**Background**
Owners of above-ground pools get sand, leaves and fine dirt on the floor and don't want hoses, mains leads or an hour with a hand vacuum. We need a cordless robotic pool cleaner for flat floors: put it in, let it work, lift it out and empty it. It is a mid-priced consumer product, and cost matters in every part. We are a household-appliance maker with our own assembly hall and the usual suppliers for plastics, rubber, metalwork, electronics and standard parts.

**Goals**
- Clean a flat floor of up to 30 m² unattended, and get away from walls by itself.
- Run 75 minutes on one charge, at 30 W nominal.
- Hold back dirt of 100 microns and larger, with room for 1.5 litres.
- Open, empty and rinse without tools.
- Be recovered from the pool's edge by someone who stays out of the water.

**Constraints**
- Volume: 50,000 a year.
- Size: within 420 mm in length and width, and 210 mm in height, for a storage shelf.
- Mass: at most 4.5 kg dry.
- Water: chlorinated, 5 to 32 °C, up to 2.5 m deep. Summer sun when out of the pool.
- Floor: vinyl liner with folds up to 3 mm high, which must not be cut or scuffed.
- Lifting: the recovery point takes a jerk of 150 N, and anything that invites a hand takes 100 N.
- Electrics: sealed to IP68, at safe extra-low voltage.
- Charging: our existing charger gives 8.4 V and 1.5 A. Its plug fits two round 2.5 mm pins, 9 mm apart.

# The design

**What the pool asks**

The robot needs suction, travel, a way to reverse at walls, and enough weight to stay down. It weighs 37 N drained but about 95 N as it leaves the pool full of water, so the water-laden lift sizes the grip, clips and wheels. Heights below are above the pool floor.

**1. One pump both cleans and drives**

Driven wheels would need little power: 0.9 N × 0.13 m/s is 0.12 W. But they add gearmotors and sealed axles. The pump must discharge its water anyway, so I send it backwards as a jet. At an estimated 45 L/min, the mouth, about 33 × 19 mm inside, gives 1.2 m/s and 0.75 kg/s × 1.2 m/s = 0.9 N. I estimate 8 m/min. All four wheels run free.

**2. Reversing without a second actuator**

A servo or valve for the nozzle would need another seal. Instead the swirl from the impeller drags the head round. Reversing the motor swings it 180° to the other stop. I estimate 0.03 N·m of drag against 0.013 N·m of friction.

A propeller would reverse the flow as well, so the impeller is radial, with six straight vanes, 6 mm tall and 28 to 42 mm across. The price is efficiency: the jet carries 0.5 × 0.75 × 1.2² = 0.5 W of the shaft's 13.6 W.

**3. Knowing the wall, and not repeating the line**

A timer would leave the robot pushing at a wall. Four magnets in one main wheel pass a potted Hall sensor. At 8 m/min a 78 mm wheel turns at 33 rpm and gives about two pulses a second. When they cease, the board reverses the motor.

A straight runner would retrace its path. Each guide wheel sits 12 mm outboard of its swivel, so whichever fork leads falls over against a stop: 15° for the front one, 4° for the rear. With the guide wheels 165 mm from the axle, the path radii are 165/tan 15° = 0.6 m and 165/tan 4° = 2.4 m. Each fork can rise 3 mm, so a fold under it doesn't unload the main wheels.

**4. A flat filter over a wide dirt bin**

A screen round the central pod, 58 mm in radius and 47 mm high, would have 170 cm². Flat filters across the tray have about 600 cm² after their ribs, so they clog later. Two frames are stacked, with 150 and 70 micron polyester mesh. The cover's wall stands on their outer rim, and a silicone seal on the pod presses on their inner one.

Two inlets, each with an opening of 119 × 13 mm, lift the dirt: 45 L/min through both is 0.24 m/s. Their lips hang 9 mm above the floor. A long brush stands just inboard of each inlet, and short ones sweep outside its width. Rubber flaps keep the dirt in when the pump stops. Two side drains and four small weep holes empty the water as the robot is lifted. All six are covered with 70 micron mesh, since 150 micron mesh or a bare 2.5 mm hole would let dirt of 100 microns out.

**5. One dry pod, one shaft through its wall**

Motor, pack and board share a PC-ABS pod. A magnetic coupling would avoid a rubbing seal, but needs two magnet rotors and a wet bearing. I use two double-lip seals on an 8 mm stainless shaft, with grease between them. One aluminium carrier lines up the motor's pilot, the bearing and both seals in a single bore.

The carrier also cools the motor. At 7.4 V and an estimated 3.6 A, 27 W goes in and 13.6 W comes out, which leaves 13 W. The carrier's nose stands in the inflow. I estimate the motor can at up to about 80 °C in the warmest water; a cut-out opens at 90 °C. But the rated 4 A leaves 16 W, which by the same measure makes 32 + 48 × 16/13 = 91 °C.

The static joints use O-rings squeezed by about a quarter: 2.5 mm cord in a 1.9 mm groove, and 2 mm in 1.5 mm.

**6. Motor and pack**

The 555 motor is rated 0.065 N·m at 2,000 rpm and 4 A, which covers the estimated 3.6 A. The charger fixes two cells in series. The charging diode stops the pack at 8.15 V, which costs about a tenth. At 30 W, or 4 A, two pairs of 2.6 Ah would last 5.2 × 0.9/4 = 1.17 h, or 70 minutes. So I use two pairs of 3.4 Ah, which are the same size but dearer: 6.8 × 0.9/4 = 1.5 h.

Two bare contacts in the end cap tell the board whether the robot is in water.

**7. Heavy enough to stay down**

The pod displaces about 0.9 L, and plastics weigh little under water. Four steel slugs, 28 × 44 mm, weigh 0.21 kg each and press down with 7.3 N in water. They sit low in the tray, under welded lids.

**8. Getting it out**

A floating polypropylene cord is knotted under a boss of the cover. Its hollow ring float displaces 46 g and weighs 17 g. In the middle of a round 30 m² pool it is 3.1 m from the edge, so a sectional pole with a hook comes with the robot. The pole is 4.2 m long: 3.5 m past the edge, as it slopes down to the water, and 0.7 m to hold. The cord is only as long as the pool is deep, 2.5 m at most, so the pole draws in the float and tows the robot under water; the cord does the lifting. At the surface, four fingers hook under a bar in the cover. A flap closes this grip; its arms are built to carry too, because people will lift by it. Four hand clips hold cover and tray together.

**9. Wires that resist a wrong plug**

Pack, motor and switch have power plugs of four, two and three ways, with only the outer ones in use. A pack plugged into the motor's socket could short through the motor's transistors and start a fire. So the pack's plug fits no other socket, and its poles, 11.9 mm apart, can't touch both pins of one: those are 8 mm apart at most. The sensor has four signal ways and the charge pins two. Lamp and water contacts share a three-way type, so these two can still be swapped; one needs a type of its own. The end cap's leads have loops, so the can hangs below while it is plugged in. Only the sensor's lead leaves the pod, through a rubber seal.

**Making 50,000 a year**

- Large shells: injection moulded. ASA for the cover, against sun; clear PC for tray, dome ring and head, so dirt and jams show.
- Pins, forks, guide wheels, pivot cap, thrust washer: moulded acetal, which slides in water without grease.
- Impeller: moulded PP-GF30, with vanes and bore in one mould half so they run true.
- Tyres: TPE moulded over ASA hubs. Brushes: moulded TPE.
- Drain flaps, filter seal, port plug: moulded silicone.
- Inlet flaps, meshes, foam pad: die-cut sheet.
- Shaft and seal carrier: turned, since the seals need round, concentric seats.
- Motor plate: stamped. Contacts and charge pins: headed from wire. Ballast: sawn bar, coated.
- Bought: motor, pack, bearing, seals, O-rings, switch, lamp, sensor, cut-out, connectors, magnets, guide axles, screws and the pole.

**Assembly**

1. Press bearing and seals into the carrier. Press the shaft on the motor, add the plate, slide on the carrier, and screw this drive into the pod housing.
2. Fit and pot the end cap's electrics, weld on the can, and lay in pack and O-ring.
3. Add shroud, impeller, dome ring, inner head and jet head to the housing.
4. Fit trim, flap and inner plate to the cover, then the pump unit and sensor.
5. Fit the board, plug in motor and sensor, then fit the cradle. Plug in the can's leads, close it with six screws and leak-test. Then push on the filter seal.
6. Fit ballast, flaps, brushes, drains and wheels to the tray.
7. Lay in the filters, lower the cover, shut the clips and tie on the float.

For service, the clips free the cover and the filters lift out. To open the pod, pull off the filter seal and undo six screws.

**Check against the brief**

- 30 m² unattended, with escape from walls: to be tested. 8 m/min × 75 min × 0.12 m sweeps 72 m², about 2.4 passes on average. Spread at random, they miss e^−2.4 = 9% of the floor; unless the path proves better, it takes more speed or wider inlets. The robot is slow.
- 75 minutes: met by calculation at 30 W, 6.8 × 0.9/4 = 1.5 h. That leaves nearly a fifth for ageing and cold; what water at 5 °C takes has to be tested.
- 30 W nominal: met, 7.4 V × 4 A = 29.6 W. A fresh pack draws about 33 W.
- 100 microns: to be tested, as it pumps and as it drains. The 70 micron mesh in the upper filter, the side drains and the weep holes is fine enough, 70 against 100, but the frames' outer rims seal plastic on plastic and need a soft gasket, which isn't in the model yet, and the inlets rely on their flaps. How much slower the robot drains through so fine a mesh has to be tested too.
- 1.5 litres: met, about 2.8 litres under the filters.
- Emptying without tools: met, four clips open by hand and the filters lift out.
- Recovery from the edge: met by reach, with the pole. The float is at most 3.1 m from the edge of a round 30 m² pool, and the pole reaches 3.5 m.
- Size: met, 364 mm over the guide wheels and 351 mm wide against 420, 183.5 mm high against 210.
- Mass: met by estimate, 3.8 kg against 4.5.
- Folds of 3 mm: to be tested. The forks rise that far and the lips clear them, but with 0.9 N of thrust the main wheels need the robot's momentum to climb. If it stalls there, it needs larger wheels or more thrust. Liner wear is open too.
- 150 N and 100 N: not shown. The stress in the cord's boss, grip bar, flap arms, clips and float has to be worked out, then tested.
- IP68 at 2.5 m: to be tested.
- Heat at 32 °C: missed by estimate at 30 W, 91 °C against the cut-out's 90. The carrier needs more surface in the inflow.
- Sun and chlorine: to be tested, above all on the clear PC. The carrier's bare aluminium would pit beside the stainless shaft, so it needs anodising.
- Low voltage and charger: met, 8.4 V at most against 30 V DC allowed in pools, 2.5 mm pins 9 mm apart.
- Volume: the processes suit 50,000 a year, but assembly time and tool capacity have to be worked out.
- Cost: not costed; it must be before release.

A weak spot I accept is the pump's low efficiency. Another stays open: only its 2.6% stretch keeps the filter seal on the pod when the cover is off, so the can needs a bead to hold it.

To the buyer: the larger cells and the pole add cost, but your goals depend on them. The pole isn't drawn in the model that follows.

design.py (build123d, millimetres) builds the pieces and their assembly, and ends with product, the parts list, where each made piece names the folder of its shop programs. Its other words: bodies: what moves as one, the first standing still; joins: how the copies of a body hold; joints: a tree, each at 0 in the pose drawn; after: joints that move first; holds_by: the pair that keeps a setting, or hand, or load; stops: copies that meet at the end of a range; rolls: how it runs on the floor; cables: drawn only; order: each copy with the way it comes from, and how far; show: about six seconds of the product at work; comes_out: pulls right out; along: threaded on before the wire is fixed; beside: lies by the product; limbs: a latch, tab or flap that bends as part of its piece; yearly: how many are made in a year; spec: the ratings, loads, sizes and flows of such a product; drives: what moves each axis. Part 1 of 3:

FILE: design.py
"""Cordless pool floor cleaner. One impeller vacuums the floor, and its jet drives the robot; the swirl swings the jet head round when the motor reverses."""

import math
from functools import cache

from build123d import *


ADD, CUT, KEEP = Mode.ADD, Mode.SUBTRACT, Mode.INTERSECT

# Mouldings in general
WALL = 2.5
THIN = 2.0
PILOT_R, CLEAR_R, POST_R, WELL_R = 1.15, 1.6, 3.5, 3.2  # pilot, clearance, post and head well of a 2.9 thread-forming screw
BARB = 0.5
DIRECTOR = 0.4  # height of the ridge that starts an ultrasonic weld

# Cover
COVER_R, SKIRT_Z, SKIRT_DRAFT = 175, 75, 1.5
BRIM_EDGE, CREASE, SHOULDER = (180, 86.9), (151.8, 95), (150.3, 110.5)  # the brim is trimmed back by the skirt
GROOVE_R, GROOVE_Z, GROOVE_OUT = 139, 114.5, 145.3
CROWN_EDGE_Z, CROWN_Z, LAND_R, LAND_Z = 121.8, 124.3, 112, 125
THROAT_R = 68
ARCH_RISE, ARCH_SPAN, SKIRT_ARCH_R = 9, 15, 48  # the swell's height and half span in degrees; the opening round the wheel
SEAL_WALL_R, SEAL_WALL_T = 165.9, 2
TRIM_GAP_ANGLE, TRIM_GAP = 51, 1.1  # degrees from the axle; width
TRIM_RIB_Z, TAB_W, TAB_T = 108, 8, 1.3
LONG_TABS, SHORT_TABS = (-46, -38, -14, 14, 38, 46), (-34, -26, 0, 26, 34)
PROBE_POSTS, PROBE_Z, PROBE_FLANGE_T = ((123.3, -5.5), (123.3, 5.5)), 107.5, 2.5
PROBE_X, PROBE_HALF, PROBE_FLOOR_X, SENSOR = (133, 138.6), 8, 136.3, (3, 11, 25.5)  # flat-pack Hall sensor

# Clips
CLIP_ANGLES = (-125, -55, 35, 145)
BAR_R, BAR_Z, BAR_D = 170.8, 87, 4.4
CLIP_W, CLIP_L, CLIP_BACK, CLIP_FACE, KNUCKLE_R = 28, 64, 3.2, 5.4, 4.3
CATCH_Z, CATCH_R, HOOK_W, HOOK_T = 40, 163, 16, 3.2
CATCH_H, CREST_R, LEAD_IN, LET_GO = 0.75, 166, 1.8, 1.1  # barb and bead: height, the barb's crest, and the lengths of the two ramps
JAW_GRIP, JAW_FINGER, JAW_ROOT, JAW_ROOT_R = 0.2, 4, 1.5, 2  # grip on the bar a side; the lower jaw's two fingers: width, root and its radius
CLIP_OPEN = 100

# Carrying flap, the grip under it, and the float
FLAP_ANGLE, FLAP_SPAN, FLAP_R, FLAP_GAP = 51, 21, (112.6, 135), 0.4  # place and half span in degrees, radii of the opening
FLAP_PIN_X, FLAP_PIN_Z, FLAP_PIN_R, FLAP_PIN_L, FLAP_RIB_Z = 96.5, 117.5, 2.5, 4, 110
FLAP_BEAMS_X = (115, 120.5, 126)  # they carry the robot, if it is picked up by the open flap
GOOSENECK_R, GOOSENECK_Y, GOOSENECK_EYE, GOOSENECK_HEEL, FLAP_REST_X = (11.8, 22), (35.8, 39.8), 4.15, 28, (120, 127.5)  # the two arms that swing the flap clear of the hand
GRIP_R, GRIP_Z, PLATE_Z, PLATE_SCREW = (110.2, 142.2), 104, 86.5, (105, 48.5)  # the pocket for four fingers
CORD_ANGLE, CORD_R, CORD_D, KNOT_Z = 25.5, 126, 4, 114
FLAP_OPEN = 60
FLOAT_R, FLOAT_D, FLOAT_WALL, FLOAT_STEP, FLOAT_AWAY, EYE_R = 48, 14, 1.6, 1, 245, 12  # sealed, it lifts 29 g

# Dome ring
DOMES, DOME_PHASE, DOME_CIRCLE, DOME_FOOT_R = 12, 21, 87, 17
DOME_AXIS, DOME_R, DOME_ROUND, DOME_LEAN = (70, 123), 30, 11.5, 5
DOME_POSTS, DOME_POST_R, DOME_POST_Z = (51, 141, 231, 321), 100.5, 116
DECK_Z, NECK_R, NECK_Z = 151.5, 33.5, 158.5
EYE_OF_PUMP_R, EYE_LIP_R = 17, 0.9
BELL_R, BELL_Z, PORT_Z = 65.5, 124, 145

# Head
HEAD_GAP = 0.8
FLANGE_R, HEAD_FOOT_Z, HEAD_R, HEAD_Z, DISH_R, DISH_Z = 61, 156, 52.5, 182, 27, 180
MOUTH_Y, MOUTH_HALF, MOUTH_Z, ROOT_Y, ROOT_HALF = -85, 18.5, 177, -29, 34
WAIST, BEAD_R, BEAD_W, BEAD_H = (21, -53, 24), 45, 1.4, 0.6  # where the nozzle blends into the head; the beads on top
RING_BORE_R, STOP_R, STOP_HALF, STOP_L, HEAD_SWING = 49, 45, 3, 15, 180
LEG_CIRCLE, LEG_ANGLES, CAGE_R, CAGE_Z = 39, (45, 135, 225, 315), 44, 177
SHROUD_ANGLES = (0, 180)  # two screws that carry the pod while the inner head is off for the impeller
HEAD_PLAY, THRUST_R = 0.4, 8
JOURNAL_R, PIVOT_R, PIVOT_Z = 6.5, 12.5, 183.5

# Impeller and shaft
VANES, VANE_R, VANE_Z, DISC_R, DISC_Z = 6, (14, 21), 159.5, 26, 173.5
DISC_T, VANE_ROOT_Z = 2.2, 165.5  # the disc is dished, so that the vanes' passage is no wider than the eye can fill
SHAFT_R, STUB_R, STUB_FLAT = 3.99, 3, 2.5  # it slides through the bearing
SHAFT_Z, SHAFT_L, STUB_L = 135.7, 17.3, 7.3
SHAFT_BORE, SHAFT_BORE_L, SHAFT_DRILL, TAP_L = 3.15, 8.8, 2.8, 7.5  # the motor's spindle stops on the step of the bore
HUB_Z = SHAFT_Z + SHAFT_L + 0.3
HUB_FLOOR_Z = SHAFT_Z + SHAFT_L + STUB_L
BEARING_BORE, BEARING_R, BEARING_W, BEARING_Z = 8, 8, 5, 135.5  # bearing 688
SEAL_R, SEAL_W, SEAL_Z = 9, 5, BEARING_Z + BEARING_W  # two lip seals 8 x 18 x 5, with grease between them
SEAT_R = BEARING_R - 0.005  # light press fit
CARRIER_R, SPIGOT_R, SPIGOT_Z, NOSE_R, NOSE_Z = 19, 13, 144.2, 11, 151
HEAD_POCKET, CARRIER_RING = (6.5, 3), (30, 2, 2.7, 1.5)  # room for a motor screw's head; O-ring 30 x 2 and its groove

# Pod
POD_WALL, POD_FLANGE_R, JOINT_Z, POD_DECK_Z, TOWER_R, CEILING_Z = 3, 58, 99, 114, 31, 140
CAN_TOP_R, CAN_FOOT_R, CAN_FLANGE_T, CAP_R, CAP_RIM_Z = 53.2, 52, 4, 54.9, 31
EAR_CIRCLE, EAR_ANGLES = 59.5, (30, 90, 150, 210, 270, 330)
LUG_CIRCLE, LUG_ANGLES = 62, (60, 120, 240, 300)
ORING_BORE, ORING_CORD, GLAND_W, GLAND_DEPTH = 105, 2.5, 3.3, 1.9  # O-ring 105 x 2.5
LEAD_Z, LEAD_D, BUNG_X, BUNG_R, BUNG_L, LEAD_STOP_X = 107.5, 3, 57, 3.5, 6, 44.3
MOTOR_Z, MOTOR_R, MOTOR_L, MOTOR_PILOT_R, MOTOR_HOLES, MOTOR_SHAFT_D = 131, 18, 57, 6.5, 25, 3.175  # 555 can motor
FLUX_RING_R, FLUX_RING_Z, SPINDLE_L = 19.25, (-12, -45), 13.5
CUT_OUT, CUT_OUT_Y = (15, 7, 3.6), 11.5  # thermal cut-out on the motor's brush end
TERMINAL_R, MOUNT_ANGLES = 13, (90, 210, 330)
MOTOR_PLATE_R, MOTOR_PLATE_T, PLATE_CIRCLE = 27.5, 1.5, 22.5
BOARD_R, BOARD_BORE_R, BOARD_T, BOARD_Z, BOARD_POSTS, BOARD_NOTCH = 46, 20, 1.6, 97, (36, 17), (24, 6)
POWER_SOCKETS = {"battery": (39, 0, 90, 4), "switch": (23, 31, 0, 3), "motor": (0, 32, 0, 2)}  # x, y, turn, and the number of ways, which keys the plug
SIGNAL_SOCKETS = {"probe": (23, -28, 0, 4), "lamp": (13, -38, 0, 3), "charge": (0, -40, 0, 2), "water": (-13, -38, 0, 3)}
SOCKETS = {**POWER_SOCKETS, **SIGNAL_SOCKETS}
VH_PITCH, VH_H, XH_PITCH, XH_H = 3.96, 16.5, 2.5, 9.8  # JST VH and XH, mated
LOOP_Z, CAN_TRAVEL = (50, 68), 50  # slack of the end cap's wires
PACK_L, PACK_W, PACK_Z, PAD_T = 71, 37, 28.5, 5  # four 18650 cells
NEST_Z, CRADLE_DEPTH = 42, 12  # the ribs round the pack, in the end cap and under the cradle
SWITCH_Y, SWITCH_WELL_R, SWITCH_SEAT_Z, SWITCH_FLAT, BOOT_AF = 33.5, 12.4, 32, 5.4, 16  # the well takes a 16 mm socket
PORT_Y, PORT_W, PORT_L, PORT_DEPTH, PIN_PITCH, TROUGH_Z = -38, 18, 8, 8, 9, 24
SCOOP_HALF, SCOOP_R, PLUG_HALF, TETHER_L, TETHER_W, TAB_H = 20, 46, 13, 24, 3.5, 9
STRAP_Y, STRAP_W, STRAP_T, CLAMP_T = -27.5, 12, 1.5, 1.8
CHARGE_PIN = (2.5, 7.5, 4.5, 1.2, 5.3)  # shank, its length, collar, its height, nose
CONTACT_PIN = (3, 13, 5.5, 1.5, 0)
CONTACTS, LAMP, POTTING_Z, POTTING_DEPTH = ((-28, -33), (-37, -24)), (30, -29), 31, 3
FILTER_SEAL_R, FILTER_SEAL_Z, FILTER_SEAL_BEAD, FILTER_SQUEEZE = (51.7, 57.9), (83.2, 88), 56.7, 0.6  # as moulded; only its stretch keeps it on the can

# Tray
FLOOR_Z, TRAY_FOOT_R, TRAY_R, BAND_Z, BAND_R, RIM_Z = 22, 169.3, 170.2, 69, 171.3, 82
TRAY_WALL, BAND_WALL, LEDGE_Z, COLLAR_BORE_R = 3, 2.2, 72, 55.3
WELL_X, ARCH_R = 147, 42.5
BAY_R, BAY_HALF, PILLAR_X, PILLAR_HALF = 144, 45, 131.5, 10  # behind its arch a wheel's well is square, and its roof is the filters' ledge
DUCT_HALF, DUCT_Y, DUCT_Z, THROAT_Y, LIP_Z = 60, (71, 99.4), 44, 85, 9  # 50 L/min rise at 0.26 m/s, and pass under the lips at 0.3
PEGS_X, PEG_Y, PEG_R, INLET_FLAP_T, INLET_HINGE = (-51, -17, 17, 51), 94, 2, 1, 4.5
FLAP_SQUEEZE, BAR_FOOT, INLET_OPEN = 0.2, (4.6, 7.6), 35
BRUSH_Y, BRUSH_L, SIDE_BRUSH, SIDE_BRUSH_L = 66, 126, (87, 108), 28  # a long strip follows each inlet, and holds the dirt under it
CHANNEL_W, CHANNEL_DEPTH, FINGER_T = 4, 7, (1.2, 0.8)
BALLAST, BALLAST_D, BALLAST_L, SLEEVE_Z = (38, 146.7), 28, 44, 70
POCKET_HALF, POCKET_Y, POCKET_Z, APRON_Z = 22.5, 130, 48, 42
PANEL_ANGLE, PANEL_HALF, PANEL_Z, PANEL_DEPTH, PANEL_LINTEL_Z = 22.5, 20.5, (26, 68), 4.8, 59
DRAIN_Y, DRAIN_Z, FLAP_BEAD_Z, WEEP, WEEP_MESH_R = (51.5, 75), (29, 55), (62, 66), (140, 75), 4
SCREEN, SCREEN_X, SCREEN_Z = (33, 31, 2), 165.3, 25.5  # height, width and corner of the mesh behind a drain
FILTER_RIBS = (45, 62, 84, 96, 118, 135)
FILTER_R, FILTER_BORE_R, FILTER_T, FILTER_RIM, MESH_T = 168.1, 55.6, 5, 4.4, 0.3
FILTER_BAY, PROBE_PLAY = (BAY_R - 0.4, 33), 0.8  # radius and half width of the cut-out at a wheel

# Wheels
WHEEL_R, WHEEL_W, WHEEL_X, NOTCHES = 39, 24, 151, 32
HUB_RIM_R, HUB_FACE_R, INLAY, HUB_CAP_R, HUB_SEAT = 32, 35.4, (31.5, 33.7), 14.2, 17.5
MAGNETS, MAGNET_CIRCLE, MAGNET_R, MAGNET_T, MAGNET_Z = 4, 22.5, 4, 4, -4.5
PIN_ROOT_R, PIN_FLAT, PIN_R = 5.5, 4.8, 4.5
PIN_X = PILLAR_X - TRAY_WALL + 0.1
PIN_L = WHEEL_X + HUB_SEAT + 0.3 - PIN_X
SWIVEL_Y, TRAIL, SWIVEL_Z = 153, 12, 62
STEM_R, FORK_FLOAT = 5, 3  # each fork can rise so far: the main wheels bear while one rides over a fold of 4 mm
STEER = {"front": 15, "rear": 4}  # the leading fork falls to a stop: the path's radius is 0.6 m one way, 2.4 m the other
GUIDE_R, GUIDE_W, FORK_HALF, FORK_T, AXLE_D = 17, 15, 13, 3.8, 3


def tan(degrees):
    return math.tan(math.radians(degrees))


def polar(r, angle, z=0.0):
    return (r * math.cos(math.radians(angle)), r * math.sin(math.radians(angle)), z)


def around(angles, r=0.0):
    """Places on a circle, each with its x pointing outward."""
    return Locations(*(Rot(0, 0, a) * Pos(r, 0) for a in angles))


def four(x, y):
    return [(x, y), (-x, y), (-x, -y), (x, -y)]


def outline(points):
    """A face through corners (u, v) or (u, v, radius)."""
    stops = []
    for k, corner in enumerate(points):
        p, radius = Vector(*corner[:2]), corner[2] if len(corner) > 2 else 0
        if radius <= 0:
            stops.append((p, None, p))
            continue
        a, b = ((Vector(*q[:2]) - p).normalized() for q in (points[k - 1], points[(k + 1) % len(points)]))
        half = math.radians(a.get_angle(b)) / 2
        reach = radius / math.tan(half)
        stops.append((p + a * reach, p + (a + b).normalized() * (radius / math.sin(half) - radius), p + b * reach))
    edges = []
    for (start, middle, end), following in zip(stops, stops[1:] + stops[:1]):
        edges += [Edge.make_three_point_arc(start, middle, end)] if middle else []
        edges.append(Edge.make_line(end, following[0]))
    return Face(Wire(edges))


def inset(points, t):
    """An open profile that runs outward and down, moved t into the material."""
    ways = [(Vector(*b[:2]) - Vector(*a[:2])).normalized() for a, b in zip(points, points[1:])]
    moved = []
    for corner, a, b in zip(points, ways[:1] + ways, ways + ways[-1:]):
        p = Vector(*corner[:2]) + Vector(a.Y + b.Y, -a.X - b.X) * (t / (1 + a.dot(b)))
        moved.append((p.X, p.Y, corner[2] + math.copysign(t, a.cross(b).Z) if len(corner) > 2 else 0))
    return moved


class Turned(BasePartObject):
    """A profile of (r, z) revolved about z; a part turn lies evenly about +x."""

    def __init__(self, profile, arc=360, mode=ADD):
        solid = Solid.revolve(Plane.XZ * outline(profile), arc, Axis.Z)
        super().__init__(solid.rotate(Axis.Z, -arc / 2 if arc < 360 else 7), mode=mode)


class Boss(BasePartObject):
    """A round post or hole, r at z0, drafted toward z1."""

    def __init__(self, r, z0, z1, draft=1.0, mode=ADD):
        base, h = Plane((0, 0, z0), (0.6, 0.8, 0), (0, 0, z1 - z0)), abs(z1 - z0)
        super().__init__(Solid.make_cone(r, r - h * tan(draft), h, base) if draft else Solid.make_cylinder(r, h, base), mode=mode)


class Pilot(Boss):
    """The cored hole of a thread-forming screw, from its mouth at z0."""

    def __init__(self, z0, z1):
        super().__init__(PILOT_R + 0.08, z0, z1, 0.6, CUT)


class Rib(BasePartObject):
    """A block or pocket with these sides at z0, drafted toward z1."""

    def __init__(self, x0, x1, y0, y1, z0, z1, draft=1.0, corner=0.0, mode=ADD):
        def section(z, s):
            r = corner and corner - s
            return Pos(0, 0, z) * outline([(x0 + s, y0 + s, r), (x1 - s, y0 + s, r), (x1 - s, y1 - s, r), (x0 + s, y1 - s, r)]).outer_wire()

        super().__init__(Solid.make_loft([section(z0, 0), section(z1, abs(z1 - z0) * tan(draft))], ruled=True), mode=mode)


class Prism(BasePartObject):
    """A profile of (y, z) drawn along "x", or of (x, z) along "y"."""

    def __init__(self, profile, along, start, end, mode=ADD):
        plane, way = (Plane.YZ, Vector(1, 0, 0)) if along == "x" else (Plane.XZ, Vector(0, 1, 0))
        super().__init__(Solid.extrude(Pos(way * start) * (plane * outline(profile)), way * (end - start)), mode=mode)


class Rod(BasePartObject):
    """A round bar or cross hole between two points."""

    def __init__(self, r, start, end, mode=ADD):
        way = Vector(end) - Vector(start)
        super().__init__(Solid.make_cylinder(r, way.length, Plane(start, z_dir=way)), mode=mode)


# ---------------------------------------------------------------- cover

CROWN = [(0, CROWN_Z), (LAND_R, CROWN_Z), (GROOVE_R - 0.2, CROWN_EDGE_Z)]
COVER_PROFILE = [*CROWN, (GROOVE_R, GROOVE_Z), (GROOVE_OUT, GROOVE_Z), (*SHOULDER, 4), (*CREASE, 6), BRIM_EDGE]


def arch_hump(t):
    """The swell of the brim over a wheel."""
    sections = []
    for k in range(-6, 7):
        lift = (ARCH_RISE + 0.4) * math.cos(math.radians(15 * k)) ** 2 - 0.4
        line = inset([(SHOULDER[0] - 0.2, SHOULDER[1] - 1), (CREASE[0] - 0.25 - lift / 10, CREASE[1] + lift, 6), (BRIM_EDGE[0] + 1, BRIM_EDGE[1] - 0.3 + lift)], t)
        face = outline([*line, (line[-1][0], 80), (143, 80), (143, line[0][1])])
        sections.append(Rot(0, 0, ARCH_SPAN * k / 6) * (Plane.XZ * face).outer_wire())
    return Solid.make_loft(sections)


@cache
def cover_body(t):
    """The cover's outer shape, t inside its skin."""
    line = inset(COVER_PROFILE, t)
    hump = arch_hump(t)
    with BuildPart() as body:
        Turned([*line, (line[-1][0], SKIRT_Z - t), (0, SKIRT_Z - t)])
        with around((0, 180)):
            add(hump)
        Boss(COVER_R - t + 5 * tan(SKIRT_DRAFT), SKIRT_Z - 5, LAND_Z + 5, SKIRT_DRAFT, KEEP)
    return body.part


def tab_angles():
    return [middle + a for middle, tabs in ((0, LONG_TABS), (180, LONG_TABS), (90, SHORT_TABS), (270, SHORT_TABS)) for a in tabs]


def sector(r0, r1, wider, z0, z1, draft):
    """A part of a ring, as wide as the carrying flap's opening and so much more at each end, drafted toward z1."""
    with BuildPart() as part:
        Boss(r1, z0, z1, draft)
        Boss(r0, z0, z1, -draft, CUT)
        for side in (-1, 1):
            with around([side * FLAP_SPAN]):
                Rib(-200, 200, *sorted((side * wider, -side * 200)), z0, z1, draft, mode=KEEP)
    return part.part


def grip_pocket(t, z0, z1, draft):
    """The room for the hand and for the flap's two arms, grown by t."""
    room = sector(GRIP_R[0] - t, GRIP_R[1] + t, 0.4 + t, z0, z1, draft)
    with BuildPart() as pocket:
        add(room)
        for side in (-1, 1):
            Rib(FLAP_PIN_X - GOOSENECK_EYE - 0.7 - t, 115, *sorted((side * (GOOSENECK_Y[0] - 0.7 - t), side * (GOOSENECK_Y[1] + 0.55 + t))), z0, z1, draft)
    return pocket.part


def grip_frame():
    """The wall round the pocket, and the bar that the fingers hook under."""
    outside, inside, ends = grip_pocket(THIN, GRIP_Z, CROWN_Z, -1), grip_pocket(0, GRIP_Z, CROWN_Z, 1), sector(130, 140, 1, GRIP_Z - 1, CROWN_Z, 0)
    with BuildPart() as bar:
        Turned([(FLAP_R[1] + 0.3, GRIP_Z, 1), (FLAP_R[1] + 2.6, GRIP_Z, 1), (FLAP_R[1] + 2.8, CROWN_Z), (FLAP_R[1] + 0.05, CROWN_Z)], 3 * FLAP_SPAN)
        add(ends, mode=KEEP)
    with BuildPart() as frame:
        add(outside)
        for side in (-1, 1):
            Rib(FLAP_PIN_X - 4.8, FLAP_PIN_X + 4.8, *sorted((side * (GOOSENECK_Y[1] + 1), side * (GOOSENECK_Y[1] + FLAP_PIN_L + 2.2))), GRIP_Z, CROWN_Z, -0.6)  # bearings of the pins
        add(inside, mode=CUT)
        add(bar.part)
    return frame.part


def wheel_bays(back, z0, z1, draft):
    """The filters' cut-outs at both wheels, grown by back."""
    with BuildPart() as bays:
        Rib(-190, 190, -FILTER_BAY[1] - back, FILTER_BAY[1] + back, z0, z1, -draft)
        Boss(FILTER_BAY[0] - back, z0, z1, draft, CUT)
    return bays.part


def seal_wall():
    """Stands on the filters' rim all round, and steps in with it at each wheel. All outside it is pool."""
    top = GROOVE_Z - 1
    outer_bays, inner_bays = wheel_bays(0, RIM_Z, top, -0.6), wheel_bays(SEAL_WALL_T, RIM_Z, top, 0.6)
    with BuildPart() as within:
        Boss(SEAL_WALL_R - SEAL_WALL_T, RIM_Z, top, 0.6)
        add(inner_bays, mode=CUT)
    with BuildPart() as wall:
        Boss(SEAL_WALL_R, RIM_Z, top, -0.6)
        add(outer_bays, mode=CUT)
        add(within.part, mode=CUT)
    return wall.part


@cache
def make_cover():
    under = CROWN_Z - WALL
    opening, frame = sector(*FLAP_R, 0, FLAP_RIB_Z, LAND_Z + 1, 0), grip_frame()
    arches, wall, domes = skirt_arches(), seal_wall(), range(DOME_PHASE, 360, 360 // DOMES)
    with BuildPart() as room:
        add(cover_body(WALL))
        add(wall, mode=CUT)
        Turned([(GROOVE_R - 2, TRIM_RIB_Z), (GROOVE_R - 0.1, TRIM_RIB_Z), (GROOVE_R, 113), (GROOVE_R - 2.1, 113)], mode=CUT)  # the trim's tabs catch here
        with around(CLIP_ANGLES):
            with Locations((0, CLIP_W / 2 + 1.4), (0, -CLIP_W / 2 - 1.4)):
                Rib(SEAL_WALL_R - 2, COVER_R, -1.4, 1.4, RIM_Z, 92, -1, mode=CUT)  # cheeks of the notch, which stand on the tray's rim
        with around([a for a in domes if abs(a - FLAP_ANGLE) != 360 // DOMES], DOME_CIRCLE):
            Turned([(DOME_FOOT_R, under - 1.5), (DOME_FOOT_R + 1.5, under - 1.5), (DOME_FOOT_R + 1.7, under + 1), (DOME_FOOT_R - 0.2, under + 1)], 190, CUT)  # scallops
        with around(DOME_POSTS, DOME_POST_R):
            Boss(POST_R + 2.2, DOME_POST_Z - THIN, CROWN_Z, -1, CUT)
        with Locations(*PROBE_POSTS):
            Boss(POST_R, PROBE_Z, CROWN_Z, -1, CUT)
        with around([FLAP_ANGLE]):
            add(frame, mode=CUT)
            with Locations(PLATE_SCREW, (PLATE_SCREW[0], -PLATE_SCREW[1])):
                Boss(POST_R - 0.3, GRIP_Z, CROWN_Z, -0.6, CUT)
        with around([CORD_ANGLE], CORD_R):
            Boss(CORD_D / 2 + WALL, KNOT_Z, CROWN_Z, -1, CUT)  # the cord's knot bears on this boss
            Rib(0, GROOVE_R - CORD_R - 1.5, -0.9, 0.9, KNOT_Z + 0.5, CROWN_Z, -1, mode=CUT)
            Rib(-0.9, 0.9, -14, 8.5, KNOT_Z + 0.5, CROWN_Z, -1, mode=CUT)
    with BuildPart() as cover:
        add(cover_body(0))
        Boss(LAND_R - 0.1, CROWN_Z - 0.5, LAND_Z, 20)
        Turned([(GROOVE_R + 1.85, GROOVE_Z - 0.5), (GROOVE_R + 3.7, GROOVE_Z - 0.5), (GROOVE_R + 3.1, GROOVE_Z + 1.2), (GROOVE_R + 1.95, GROOVE_Z + 1.2)])  # locates the trim
        add(room.part, mode=CUT)
        Boss(THROAT_R, under - 1, LAND_Z + 1, -1, CUT)
        add(arches, mode=CUT)
        with around(CLIP_ANGLES):
            Rib(SEAL_WALL_R - 0.05, 182, -CLIP_W / 2 - 0.3, CLIP_W / 2 + 0.3, SKIRT_Z - 1, 95, -0.6, mode=CUT)
            Rod(BAR_D / 2, (BAR_R, -CLIP_W / 2 - 1, BAR_Z), (BAR_R, CLIP_W / 2 + 1, BAR_Z))
        with around(tab_angles()):
            Rib(GROOVE_R + 0.06, GROOVE_R + 2.25, -TAB_W / 2 - 0.1, TAB_W / 2 + 0.1, GROOVE_Z - 3, GROOVE_Z + 1.5, -0.6, mode=CUT)
        with around([a for a in domes if a not in DOME_POSTS], DOME_CIRCLE):
            Turned([(7, under - 1), (9.8, under - 1), (10, LAND_Z + 1), (6.8, LAND_Z + 1)], 200, CUT)  # ports to the domes
        with around(DOME_POSTS, DOME_CIRCLE):
            Boss(6, under - 1, LAND_Z + 1, -1, CUT)
        with around(DOME_POSTS, DOME_POST_R):
            Boss(POST_R + 0.1, DOME_POST_Z, LAND_Z + 1, -1, CUT)
            Boss(CLEAR_R, DOME_POST_Z - 3, DOME_POST_Z + 1, 0, CUT)
        with Locations(*PROBE_POSTS):
            Pilot(PROBE_Z - 1, PROBE_Z + 12)
        with around([FLAP_ANGLE]):
            add(opening, mode=CUT)
            Turned([(FLAP_R[0], under + 0.5), (FLAP_R[0] + 1, LAND_Z + 0.5), (FLAP_R[0] - 2.4, LAND_Z + 0.5)], 2 * FLAP_SPAN, CUT)  # the flap rises past this bevel
            for side in (-1, 1):  # slots of the flap's pins
                Rib(FLAP_PIN_X - FLAP_PIN_R - 0.3, FLAP_PIN_X + FLAP_PIN_R + 0.3, *sorted((side * GOOSENECK_Y[1], side * (GOOSENECK_Y[1] + FLAP_PIN_L + 0.6))), GRIP_Z - 1, FLAP_PIN_Z + FLAP_PIN_R + 0.15, 0.6, mode=CUT)
            with Locations(PLATE_SCREW, (PLATE_SCREW[0], -PLATE_SCREW[1])):
                Pilot(GRIP_Z - 1, GRIP_Z + 14)
        with around([CORD_ANGLE], CORD_R):
            Boss(CORD_D / 2 + 0.15, KNOT_Z - 1, LAND_Z, -1, CUT)
    return cover.part


def skirt_arches(grow=0.0):
    """Both wheel arches, through the skirt only."""
    with BuildPart() as arches:
        Rod(SKIRT_ARCH_R + grow, (-200, 0, WHEEL_R), (200, 0, WHEEL_R))
        Boss(SEAL_WALL_R + 3, -20, 110, 0, CUT)
    return arches.part


def trim_arc(span, tabs):
    root, catch, toe, top = GROOVE_R + 0.15, TRIM_RIB_Z - 0.1, GROOVE_OUT - 0.7, CROWN_EDGE_Z - 0.3
    with BuildPart() as tab:
        Prism([(root, GROOVE_Z + 0.5), (root + TAB_T, GROOVE_Z + 0.5), (root + TAB_T - 0.2, catch - 3), (root + 0.3, catch - 3), (root - 0.35 - BARB, catch - 0.6), (root - 0.35 - BARB, catch), (root - 0.1, catch)], "y", -TAB_W, TAB_W)
        Rib(root - 3, root + 3, -TAB_W / 2, TAB_W / 2, GROOVE_Z + 1, catch - 4, mode=KEEP)
    with BuildPart() as trim:
        Turned([(GROOVE_R + 0.1, GROOVE_Z), (GROOVE_R + 1.7, GROOVE_Z), (GROOVE_R + 1.8, GROOVE_Z + 2.4), (toe - 2.4, GROOVE_Z + 1.4), (toe - 1.5, GROOVE_Z), (toe, GROOVE_Z), (toe, GROOVE_Z + 0.7), (GROOVE_R + 0.9, top), (GROOVE_R + 0.2, top)], span)
        with around((-span / 2, span / 2)):
            Rib(GROOVE_R - 3, GROOVE_OUT + 3, -TRIM_GAP / 2, TRIM_GAP / 2, GROOVE_Z - 1, top + 1, -1, mode=CUT)
        with around(tabs):
            add(tab.part)
    return trim.part


@cache
def make_long_trim():
    return trim_arc(2 * TRIM_GAP_ANGLE, LONG_TABS)


@cache
def make_short_trim():
    return trim_arc(180 - 2 * TRIM_GAP_ANGLE, SHORT_TABS)


def crown_solid(drop):
    with BuildPart() as crown:
        Turned([(0, PLATE_Z), *((r, z - drop) for r, z in CROWN), (CROWN[-1][0], PLATE_Z)])
    return crown.part


def gooseneck():
    """One arm of the flap, about its pin: a spoke, which meets the cover when the flap is open, an arc up to the flap, and the foot on which it lies shut."""
    (inner, outer), eye, half = GOOSENECK_R, GOOSENECK_EYE, (GOOSENECK_Y[1] - GOOSENECK_Y[0]) / 2
    foot, toe, heel = FLAP_RIB_Z - FLAP_PIN_Z, FLAP_REST_X[1] - FLAP_PIN_X, polar(outer, -GOOSENECK_HEEL)[:2]
    with BuildPart() as drafted:
        Rib(-10, 40, -half, half, 0, -30, 0.6)
        Rib(-10, inner - 2, -half, half, 0, 10, 0.6)
        Rib(inner - 1, 40, -half, half, 0, 10, -0.6)
    with BuildPart() as arm:
        with BuildSketch(Plane.XZ):
            Circle(outer)
            Circle(inner, mode=CUT)
            add(outline([(0, 0), polar(outer + 10, -FLAP_OPEN - GOOSENECK_HEEL), (outer + 2, -outer), (outer + 2, 0)]), mode=KEEP)
            add(Rot(0, 0, -FLAP_OPEN) * outline([(0, -eye), heel, (outer - 4, eye), (0, eye)]))
            add(outline([(inner, 0), (inner + 2, foot), (toe, foot), (toe, 8), (inner + 0.1, 8)]))
            Circle(eye)
        extrude(amount=half + 1, both=True)
        add(drafted.part, mode=KEEP)
    return arm.part


@cache
def make_carrying_flap():
    """The lid of the grip."""
    inner, outer, middle = FLAP_R[0] + FLAP_GAP, FLAP_R[1] - FLAP_GAP, sum(GOOSENECK_Y) / 2
    plan, rim = sector(inner, outer, -FLAP_GAP, FLAP_RIB_Z, LAND_Z, 0), sector(outer - THIN, outer, -FLAP_GAP, CROWN_EDGE_Z - 1, FLAP_PIN_Z, 1)
    skin, under, within, arm = crown_solid(0), crown_solid(WALL), crown_solid(WALL / 2), gooseneck()
    with BuildPart() as arms:
        with Locations((FLAP_PIN_X, middle, FLAP_PIN_Z), (FLAP_PIN_X, -middle, FLAP_PIN_Z)):
            add(arm)
        for x in FLAP_BEAMS_X:
            Rib(x - 1.1, x + 1.1, -middle, middle, CROWN_Z, FLAP_RIB_Z, 0.6)
        for y in (-middle / 2, 0, middle / 2):
            Rib(FLAP_BEAMS_X[0], FLAP_BEAMS_X[-1], y - 0.9, y + 0.9, CROWN_Z, FLAP_RIB_Z + 1, 0.6)
        add(within, mode=KEEP)
    with BuildPart() as flap:
        add(plan)
        add(skin, mode=KEEP)
        add(under, mode=CUT)
        Rib(FLAP_PIN_X, FLAP_PIN_X + GOOSENECK_R[0] + 0.2, -60, 60, FLAP_RIB_Z, LAND_Z, 0, mode=CUT)  # its corners stay clear of the arms' hooks
        add(rim)
        add(arms.part)
        for side in (-1, 1):
            Rod(FLAP_PIN_R, (FLAP_PIN_X, side * middle, FLAP_PIN_Z), (FLAP_PIN_X, side * (GOOSENECK_Y[1] + FLAP_PIN_L), FLAP_PIN_Z))
        Rib(outer - 3.3, outer - 0.6, -9, 9, CROWN_EDGE_Z - 0.5, CROWN_EDGE_Z + 4, 3, 1.2)  # lip for a fingertip
    return flap.part


@cache
def make_inner_plate():
    """The floor of the grip's pocket. It closes the slots of the flap's pins."""
    outside, inside = grip_pocket(THIN, GRIP_Z, PLATE_Z, 1), grip_pocket(0, GRIP_Z + 0.1, PLATE_Z + THIN, 1)
    near, far = GOOSENECK_Y
    with BuildPart() as plate:
        add(outside)
        for side in (-1, 1):
            Rib(FLAP_PIN_X - 4.8, PLATE_SCREW[0] + 4.5, *sorted((side * (far + 1), side * (PLATE_SCREW[1] + 4.5))), GRIP_Z - THIN, GRIP_Z, 0, 2)
        add(inside, mode=CUT)
        for side in (-1, 1):
            Rib(FLAP_PIN_X - FLAP_PIN_R, FLAP_PIN_X + FLAP_PIN_R, *sorted((side * (far + 0.6), side * (far + 3.4))), GRIP_Z - 1, FLAP_PIN_Z - FLAP_PIN_R, 0.6)  # the pins lie on these
            Rib(*FLAP_REST_X, *sorted((side * (near + 0.3), side * (far - 0.3))), PLATE_Z + 1, FLAP_RIB_Z, 0.6)  # and the shut flap on these
            with Locations((PLATE_SCREW[0], side * PLATE_SCREW[1])):
                Boss(CLEAR_R, GRIP_Z - 3, GRIP_Z + 1, 0, CUT)
        with Locations((GRIP_R[0] + 4, 0)):
            Boss(1, PLATE_Z - 1, PLATE_Z + 3, 0, CUT)  # weep hole
    return plate.part


PROBE_DRAFT, PROBE_TIP_Z = 0.6, WHEEL_R + MAGNET_CIRCLE - 5


@cache
def make_probe_holder():
    """A channel that hangs through the filters into a blind socket of the tray, and holds the sensor beside the magnets' circle."""
    under, half = PROBE_Z - PROBE_FLANGE_T, PROBE_POSTS[1][1] + 4.5
    with BuildPart() as holder:
        Rib(*PROBE_X, -PROBE_HALF, PROBE_HALF, under, PROBE_TIP_Z, PROBE_DRAFT)
        Rib(PROBE_X[0] - 3, PROBE_FLOOR_X, -SENSOR[1] / 2 - 0.1, SENSOR[1] / 2 + 0.1, under, PROBE_TIP_Z - 1, -PROBE_DRAFT, mode=CUT)
        Rib(PROBE_POSTS[0][0] - 4.5, PROBE_X[1] + 0.5, -half, half, under, PROBE_Z, 1, 1.5)
        with Locations(*PROBE_POSTS):
            Boss(CLEAR_R, under - 1, PROBE_Z + 1, 0, CUT)
    return holder.part


HOOK_Z, CREST = CATCH_Z - CATCH_H - 0.1 - BAR_Z, CREST_R - BAR_R
CLIP_PLATE = [(CLIP_FACE, 5 - CLIP_L, 6), (CLIP_FACE + 2, 0.6 - CLIP_L), (CLIP_FACE + 0.3, -CLIP_L), (CLIP_BACK, 4.6 - CLIP_L, 8)]


def clip_jaw(start, end):
    """The room in the clip's knuckle: the bar's seat, and the mouth that it snaps through."""
    mouth = BAR_D / 2 - JAW_GRIP
    with BuildPart() as jaw:
        Rod(BAR_D / 2 + 0.12, (0, start, 0), (0, end, 0))
        Prism([(0, mouth), (-1.9, mouth), (-5, mouth + 1.2), (-5, -mouth - 1.2), (-1.9, -mouth), (0, -mouth)], "y", start, end)
    return jaw.part


@cache
def make_clip():
    half, tip, top, jaw = CLIP_W / 2, CREST - 0.3 - LEAD_IN, HOOK_Z + CATCH_H, clip_jaw(-20, 20)
    with BuildPart() as hook:
        Prism([(CLIP_BACK + 1, top), (CREST - 0.3, top), (tip, HOOK_Z - 0.1), (tip, HOOK_Z - HOOK_T + 0.6), (CLIP_BACK + 1, HOOK_Z - HOOK_T - 0.2)], "y", -HOOK_W, HOOK_W)
        with Locations(Rot(0, 90, 0)):
            Rib(0, CLIP_L, -HOOK_W / 2, HOOK_W / 2, CLIP_FACE, tip - 1, mode=KEEP)
    with BuildPart() as window:  # over the hook; it leaves the barb standing
        Prism([(CREST - LET_GO, top + CATCH_H), (CREST + LET_GO, HOOK_Z), (CLIP_FACE + 1, HOOK_Z - 0.13), (CLIP_FACE + 1, HOOK_Z + 2.15), (CREST - LET_GO, HOOK_Z + 2)], "y", -HOOK_W, HOOK_W)
        with Locations(Rot(0, 90, 0)):
            Rib(0, CLIP_L, -HOOK_W / 2 - 0.5, HOOK_W / 2 + 0.5, tip, CLIP_FACE + 2, -0.7, mode=KEEP)
    with BuildPart() as relief:  # the lower jaw snaps only at its ends, where the bar is held
        root, flare = half - JAW_FINGER, (JAW_ROOT + KNUCKLE_R) * tan(1)
        with BuildSketch():
            add(outline([(-KNUCKLE_R, -root - flare), (JAW_ROOT, -root, JAW_ROOT_R), (JAW_ROOT, root, JAW_ROOT_R), (-KNUCKLE_R, root + flare)]))
        extrude(amount=KNUCKLE_R + 1, dir=(0, 0, -1))
    with BuildPart() as clip:
        Prism([(0, KNUCKLE_R), (CLIP_FACE, KNUCKLE_R, 3), *CLIP_PLATE, (CLIP_BACK, -KNUCKLE_R), (0, -KNUCKLE_R)], "y", -half, half)
        Rod(KNUCKLE_R, (0, -half, 0), (0, half, 0))
        with Locations((0, half - 0.8), (0, 0.8 - half)):
            Prism([(CLIP_BACK + 1, -17), (0.4, -20), (0.4, 8 - CLIP_L), (CLIP_BACK + 1, 5.5 - CLIP_L)], "y", -0.8, 0.8)  # side ribs
        for z in (-22, -35):
            Prism([(CLIP_BACK + 1, z), (0.8, z - 0.1), (0.8, z - 1.3), (CLIP_BACK + 1, z - 1.4)], "y", 1 - half, half - 1)  # cross ribs
        for z0, z1 in ((-22.5, HOOK_Z + 4), (HOOK_Z - 1, 7 - CLIP_L)):
            Prism([(CLIP_BACK + 1, z0), (1, z0 - 0.1), (1, z1 + 0.1), (CLIP_BACK + 1, z1)], "y", -0.6, 0.6)  # middle rib
        add(hook.part)
        add(window.part, mode=CUT)
        with Locations(Rot(0, 90, 0)):
            Rib(-10, CLIP_L + 5, -half, half, CLIP_FACE + 3, tip - 1, 0.7, mode=KEEP)
        add(jaw, mode=CUT)
        add(relief.part, mode=CUT)
        Rib(-6, -2.9, -20, 20, -6, 6, 0, mode=CUT)  # blunts the jaws
    return clip.part


FLOAT_EYE = FLOAT_D / 2 + EYE_R - FLOAT_R - 2.5


def float_half():
    """Half of the hollow ring, with half of the cord's eye, open toward -z."""
    tube = FLOAT_D / 2
    with BuildPart() as half:
        Torus(FLOAT_R, tube)
        with Locations((FLOAT_EYE, 0)):
            Turned([(EYE_R - 4, -1), (EYE_R, -1), (EYE_R - 0.1, 4, 1.5), (EYE_R - 3.9, 4, 1.5)])
        Torus(FLOAT_R, tube - FLOAT_WALL, mode=CUT)
        Boss(2 * FLOAT_R, 0, -FLOAT_D, 0, CUT)
    return half.part


@cache
def make_ring_float():
    half, step = float_half(), FLOAT_D / 2 - FLOAT_WALL / 2 + 0.05
    with BuildPart() as ring:
        add(half)
        Turned([(FLOAT_R - step, -1), (FLOAT_R + step, -1), (FLOAT_R + step, FLOAT_STEP), (FLOAT_R - step, FLOAT_STEP)], mode=CUT)  # step for the base's tongues
    return ring.part


@cache
def make_float_base():
    """Two tongues, each with a director on top, stand in the step of the upper half."""
    half, bore, step, tip = float_half(), FLOAT_D / 2 - FLOAT_WALL, FLOAT_D / 2 - FLOAT_WALL / 2, -FLOAT_STEP - DIRECTOR
    with BuildPart() as base:
        add(half)
        for side in (-1, 1):
            Turned([(FLOAT_R + side * r, z) for r, z in ((bore, 0), (step, 0), (step, -FLOAT_STEP), ((bore + step) / 2 + 0.1, tip), ((bore + step) / 2 - 0.1, tip), (bore, -FLOAT_STEP))])
    return base.part


# ---------------------------------------------------------------- dome ring, shroud and head


def dome(t):
    """One dome, t inside its skin: nearly half a wheel with a round rim."""
    r, rim, lean = DOME_R - t, DOME_ROUND - t, DOME_LEAN
    touch = (r - rim + rim * math.sin(math.radians(lean)), rim * math.cos(math.radians(lean)))
    half = touch[1] + touch[0] * tan(lean)
    with BuildPart() as lobe:
        with BuildSketch(Plane.XY):
            with BuildLine():
                Polyline((touch[0], -touch[1]), (0, -half), (0, half), touch)
                ThreePointArc(touch, (r, 0), (touch[0], -touch[1]))
            make_face()
        revolve(axis=Axis((0, 0, 0), (0, -1, 0)), revolution_arc=165)
    return Pos(DOME_AXIS[0], 0, DOME_AXIS[1]) * lobe.part


DRUM = [(0, DECK_Z), (57.5, DECK_Z, 1), (59, 131.5, 1), (70.8, 130.5, 2.5), (71.3, LAND_Z - 3)]


@cache
def dome_body(t):
    line, lobe = inset(DRUM, t), dome(t)
    with BuildPart() as body:
        Turned([*line, (0, line[-1][1])])
        with around(range(DOME_PHASE, 360, 360 // DOMES)):
            add(lobe)
    return body.part


@cache
def make_dome_ring():
    outside, inside, lip = dome_body(0), dome_body(THIN), RING_BORE_R + THIN + 0.7
    with BuildPart() as stops:  # the head's two stops
        Turned([(STOP_R - 0.3, DECK_Z - 1), (RING_BORE_R - 1, DECK_Z - 1), (RING_BORE_R - 1.1, HEAD_FOOT_Z), (STOP_R - 0.2, HEAD_FOOT_Z)])
        Rib(STOP_HALF, STOP_HALF + STOP_L, -60, 60, DECK_Z - 1, HEAD_FOOT_Z + 1, 0.6, mode=KEEP)
    with BuildPart() as ring:
        add(outside)
        with around(range(DOME_PHASE, 360, 360 // DOMES), DOME_CIRCLE):
            Turned([(0, LAND_Z - 1), (DOME_FOOT_R, LAND_Z - 1), (DOME_FOOT_R - 0.1, LAND_Z + 1.5), (DOME_FOOT_R - 7, LAND_Z + 3.6), (0, LAND_Z + 3.6)])
        add(inside, mode=CUT)
        Boss(120, LAND_Z, LAND_Z - 10, 0, CUT)
        Boss(NECK_R + 0.4, DECK_Z - 3, DECK_Z + 1, 0, CUT)
        with around(DOME_POSTS, DOME_POST_R):
            Boss(POST_R - 0.3, LAND_Z + 1, DOME_POST_Z)
            Pilot(DOME_POST_Z - 1, LAND_Z)
        with around(LEG_ANGLES + SHROUD_ANGLES, LEG_CIRCLE):
            Boss(CLEAR_R, DECK_Z - 3, DECK_Z + 1, 0, CUT)
        add(stops.part)
        Turned([(lip - 0.05, DECK_Z - 1), (lip + 1.55, DECK_Z - 1), (lip + 1.45, DECK_Z + 1.8), (lip + 0.05, DECK_Z + 1.8)])  # labyrinth under the head ring
    return ring.part


BELL = [(EYE_OF_PUMP_R, NECK_Z), (NECK_R - 0.3, NECK_Z, 3), (NECK_R, DECK_Z - THIN), (53, DECK_Z - THIN, 2.5), (55.5, 128, 1), (BELL_R - 0.1, 127.3, 2.3), (BELL_R, BELL_Z)]


@cache
def make_shroud():
    deck, inside = DECK_Z - THIN, inset(BELL, THIN)
    lip = [(EYE_OF_PUMP_R, z, EYE_LIP_R) for z in (NECK_Z - THIN, NECK_Z)]
    with BuildPart() as shroud:
        Turned(lip + BELL[1:] + inside[1:][::-1])
        with around(DOME_POSTS):
            Rib(49, 60, -5, 5, PORT_Z, deck + 1, -1, 2, CUT)  # air from the domes leaves here
        with around(LEG_ANGLES + SHROUD_ANGLES, LEG_CIRCLE):
            Boss(POST_R, deck - 1, deck - 10)
            Boss(PILOT_R, deck + 1, deck - 11, 0, CUT)
        with around(LUG_ANGLES, LUG_CIRCLE):
            Boss(POST_R - 0.2, BELL_Z + 2.5, JOINT_Z + POD_WALL, 0.6)
            Pilot(JOINT_Z + 2, BELL_Z + 1)
    return shroud.part


@cache
def make_inner_head():
    with BuildPart() as cage:
        Boss(CAGE_R, CAGE_Z - THIN, CAGE_Z)
        Boss(POST_R + 0.3, CAGE_Z - 1, CAGE_Z - 9)
        Boss(PILOT_R, CAGE_Z + 1, CAGE_Z - 10, 0, CUT)
        with around(LEG_ANGLES, LEG_CIRCLE):
            Boss(WELL_R + 1.4, DECK_Z, CAGE_Z - 1, -0.6)
            Boss(WELL_R - 0.2, DECK_Z + THIN, CAGE_Z + 1, -0.6, CUT)
            Boss(CLEAR_R, DECK_Z - 1, DECK_Z + 3, 0, CUT)
    return cage.part


HEAD_SKIN = [(0, DISH_Z), (DISH_R - 1, DISH_Z), (DISH_R + 1, HEAD_Z), (HEAD_R, HEAD_Z - 0.6, 6.5), (55.6, 164), (57.8, 161.5), (58.28, HEAD_FOOT_Z + 1.6), (58.3, HEAD_FOOT_Z)]

def nozzle(t, past):
    """The nozzle, t inside its skin, drawn past the mouth. Its sides sweep out into the head's wall."""
    foot, end, slope = HEAD_FOOT_Z - max(t, 0), MOUTH_Y - past, (HEAD_Z - 0.5 - MOUTH_Z) / (ROOT_Y - MOUTH_Y)

    def plan(z):
        s = t + (z - HEAD_FOOT_Z) * tan(1)
        side = [(ROOT_HALF - 1.15 * s, ROOT_Y, 0), (WAIST[0] - s, WAIST[1] + s / 4, WAIST[2] + s), (MOUTH_HALF - s - past / 13, end, 0)]
        return Pos(0, 0, z) * outline(side + [(-x, y, r) for x, y, r in reversed(side)]).outer_wire()

    with BuildPart() as spout:
        add(Solid.make_loft([plan(foot), plan(HEAD_Z + 2)], ruled=True))
        Prism([(end - 1, foot - 1), (0, foot - 1), (0, MOUTH_Z - t - slope * MOUTH_Y), (end - 1, MOUTH_Z - t - slope * (past + 1))], "x", -50, 50, KEEP)
    return spout.part


def beyond_mouth(back=0.0):
    """What lies in front of the mouth, which leans back by its draft."""
    with BuildPart() as front:
        Prism([(MOUTH_Y + back - 0.1, HEAD_FOOT_Z - 6), (MOUTH_Y + back + 0.5, HEAD_Z + 2), (MOUTH_Y - 20, HEAD_Z + 2), (MOUTH_Y - 20, HEAD_FOOT_Z - 6)], "x", -30, 30)
    return front.part


@cache
def head_body(t):
    line, spout = inset(HEAD_SKIN, t), nozzle(t, 2 + t)
    with BuildPart() as body:
        Turned([*line[:-1], (line[-1][0], HEAD_FOOT_Z - t), (0, HEAD_FOOT_Z - t)])
        add(spout)
    return body.part


@cache
def make_head_cover():
    outside, inside, front, band = head_body(0), head_body(THIN), beyond_mouth(), nozzle(-BEAD_H, 2)
    inside_rails, between_rails = nozzle(0.4, 2).moved(Pos(0, 0, 4)), nozzle(0.4 + BEAD_W, 3).moved(Pos(0, 0, 8))
    with BuildPart() as room:
        add(inside)
        with around((0, 60, 120, 180)):
            Rib(CAGE_R + 2, 60, -0.9, 0.9, HEAD_FOOT_Z + 4, HEAD_Z, -0.6, mode=CUT)  # vanes that catch the swirl
    with BuildPart() as bands:
        add(inside_rails)  # a bead along each edge of the nozzle's roof
        add(between_rails, mode=CUT)
        Boss(BEAD_R, HEAD_FOOT_Z, HEAD_Z + 10, 0, CUT)
        Boss(100, MOUTH_Z - 1, HEAD_FOOT_Z, 0, CUT)
        Rib(-30, 30, MOUTH_Y - 3, MOUTH_Y + 3.5, HEAD_FOOT_Z, HEAD_Z)
        for y in (MOUTH_Y + 13, MOUTH_Y + 19):
            Rib(-18, 18, y, y + BEAD_W, MOUTH_Z, HEAD_Z)
        add(band, mode=KEEP)
    with BuildPart() as head:
        add(outside)
        add(bands.part)
        for r, arc in ((DISH_R + 1.2, 360), (BEAD_R - 0.1, 282)):
            with around([90]):
                Turned([(r, HEAD_Z - 1.2), (r + BEAD_W, HEAD_Z - 1.2), (r + BEAD_W - 0.1, HEAD_Z + BEAD_H / 2, 0.4), (r + 0.1, HEAD_Z + BEAD_H / 2, 0.4)], arc)
        add(room.part, mode=CUT)
        add(front, mode=CUT)
        Boss(JOURNAL_R + 0.15, DISH_Z - 3, DISH_Z + 1, 0, CUT)
    return head.part


@cache
def make_head_ring():
    foot, sill = DECK_Z + HEAD_GAP, HEAD_FOOT_Z - THIN
    with BuildPart() as ring:
        Turned([(RING_BORE_R, foot), (RING_BORE_R + THIN, foot), (RING_BORE_R + THIN + 0.1, sill), (FLANGE_R - THIN - 0.1, sill), (FLANGE_R - THIN, foot), (FLANGE_R, foot), (FLANGE_R, HEAD_FOOT_Z, 1), (RING_BORE_R + 0.1, HEAD_FOOT_Z)])
        with BuildSketch(Plane.XY.offset(sill)):
            Polygon((-MOUTH_HALF - 0.6, MOUTH_Y), (MOUTH_HALF + 0.6, MOUTH_Y), (MOUTH_HALF + 4.3, -50), (-MOUTH_HALF - 4.3, -50), align=None)
        extrude(amount=THIN)  # floor of the nozzle
        with around([90]):
            Turned([(54.3, HEAD_FOOT_Z - 1), (56.1, HEAD_FOOT_Z - 1), (56.1, HEAD_FOOT_Z + 1.5), (54.3, HEAD_FOOT_Z + 1.5)], 296)  # tongue for the weld
        Rib(-STOP_HALF, STOP_HALF, STOP_R, RING_BORE_R + 1, foot + 0.7, HEAD_FOOT_Z, 0)  # meets the stops
    return ring.part


@cache
def make_pivot_cap():
    land = DISH_Z + HEAD_PLAY  # the jet's pressure lifts the head against this narrow land
    with BuildPart() as cap:
        Turned([(CLEAR_R, CAGE_Z), (JOURNAL_R - 0.4, CAGE_Z), (JOURNAL_R, CAGE_Z + 0.4), (JOURNAL_R, land), (THRUST_R, land), (THRUST_R + 0.4, land + 0.4), (PIVOT_R, land + 0.4), (PIVOT_R - 0.1, PIVOT_Z - 0.5, 1), (PIVOT_R - 2.4, PIVOT_Z - 0.5), (PIVOT_R - 3, PIVOT_Z - 1.2),
                (WELL_R + 2, PIVOT_Z - 1.2), (WELL_R + 1.2, PIVOT_Z), (WELL_R + 0.1, PIVOT_Z), (WELL_R, DISH_Z), (CLEAR_R, DISH_Z)])
    return cap.part


@cache
def make_thrust_washer():
    with BuildPart() as washer:
        Boss(11, 0, DISH_Z - THIN - CAGE_Z, 0)
        Boss(JOURNAL_R + 0.15, -1, 2, 0, CUT)
    return washer.part


@cache
def make_impeller():
    heel, tip = VANE_R
    back = VANE_ROOT_Z + DISC_T
    with BuildPart() as impeller:
        Turned([(0, HUB_Z), (5.2, HUB_Z), (5.4, HUB_FLOOR_Z - 1), (7.1, HUB_FLOOR_Z + 2), (7.3, VANE_ROOT_Z, 2), (tip + 0.5, VANE_ROOT_Z, 1), (DISC_R, DISC_Z - DISC_T),
                (DISC_R, DISC_Z, 0.8), (DISC_R - 1, DISC_Z), (tip - 0.5, back, 1), (0, back)])
        with around(range(0, 360, 360 // VANES)):
            Rib(heel, tip, -1.1, 1.1, VANE_ROOT_Z + 0.5, VANE_Z)
        Boss(5, HUB_FLOOR_Z + THIN, DISC_Z + 1, -1, CUT)
        Boss(CLEAR_R, HUB_Z, DISC_Z, 0, CUT)
        with BuildSketch(Plane.XY.offset(HUB_Z)):
            Circle(STUB_R + 0.05)
            with Locations((STUB_FLAT + 2.05, 0)):
                Rectangle(4, 8, mode=CUT)
        extrude(amount=HUB_FLOOR_Z - HUB_Z, mode=CUT)
    return impeller.part


@cache
def make_shaft():
    top = SHAFT_L + STUB_L
    with BuildPart() as shaft:
        Turned([(0, 0), (SHAFT_R - 0.3, 0), (SHAFT_R, 0.3), (SHAFT_R, SHAFT_L - 1), (SHAFT_R - 0.4, SHAFT_L), (STUB_R, SHAFT_L), (STUB_R, top - 0.3), (STUB_R - 0.3, top), (0, top)])
        Rib(STUB_FLAT, 6, -5, 5, SHAFT_L, top + 1, 0, mode=CUT)
        Turned([(0, -1), (SHAFT_BORE / 2 + 1.3, -1), (SHAFT_BORE / 2, 0.3), (SHAFT_BORE / 2, SHAFT_BORE_L), (SHAFT_DRILL / 2, SHAFT_BORE_L), (SHAFT_DRILL / 2, SHAFT_BORE_L + 0.66), (0, SHAFT_BORE_L + 1.5)], mode=CUT)
        Turned([(0, top + 1), (1.5, top + 1), (1.5, top - TAP_L), (1.25, top - TAP_L), (1.25, top - TAP_L - 1.5), (0, top - TAP_L - 2.25)], mode=CUT)  # M3
    return shaft.part


# ---------------------------------------------------------------- pod

CARRIER_Z = MOTOR_Z + MOTOR_PLATE_T
CARRIER_OUTSIDE = [(CARRIER_R - 0.3, CARRIER_Z), (CARRIER_R, CARRIER_Z + 0.3), (CARRIER_R, CEILING_Z - 0.3), (CARRIER_R - 0.3, CEILING_Z), (SPIGOT_R, CEILING_Z), (SPIGOT_R, SPIGOT_Z - 0.5), (SPIGOT_R - 0.5, SPIGOT_Z),
                   (NOSE_R, SPIGOT_Z), (NOSE_R, NOSE_Z - 0.5), (NOSE_R - 0.5, NOSE_Z)]
CARRIER_BORE = [(SEAL_R + 0.3, NOSE_Z), (SEAL_R, NOSE_Z - 0.5), (SEAL_R, SEAL_Z), (SEAT_R + 0.3, SEAL_Z), (SEAT_R, SEAL_Z - 0.3), (SEAT_R, BEARING_Z), (MOTOR_PILOT_R + 0.02, BEARING_Z),
                (MOTOR_PILOT_R + 0.02, CARRIER_Z + 0.3), (MOTOR_PILOT_R + 0.32, CARRIER_Z)]


@cache
def make_seal_carrier():
    """One bore lines up the motor's pilot, the bearing and both seals. Its nose stands in the pump's inflow, and takes the motor's heat there."""
    with BuildPart() as carrier:
        Turned(CARRIER_OUTSIDE + CARRIER_BORE)
        with around((0, 180), MOTOR_HOLES / 2):
            Boss(HEAD_POCKET[0] / 2, CARRIER_Z, CARRIER_Z + HEAD_POCKET[1], 0, CUT)
    return carrier.part


POD_SKIN = [(SPIGOT_R + 0.15, SPIGOT_Z), (CARRIER_R - 1, SPIGOT_Z), (CARRIER_R + 2, CEILING_Z + POD_WALL), (TOWER_R, CEILING_Z + POD_WALL, 5.5), (TOWER_R + 0.4, POD_DECK_Z, 1.5), (CAN_TOP_R - 2.9, POD_DECK_Z, 4), (CAN_TOP_R - 2.6, JOINT_Z + POD_WALL)]


def lead_hole(end):
    with BuildPart() as hole:
        Rod(LEAD_D / 2 + 0.3, (44, 0, LEAD_Z), (end, 0, LEAD_Z))
        Rod(BUNG_R, (BUNG_X - BUNG_L, 0, LEAD_Z), (end, 0, LEAD_Z))
    return hole.part
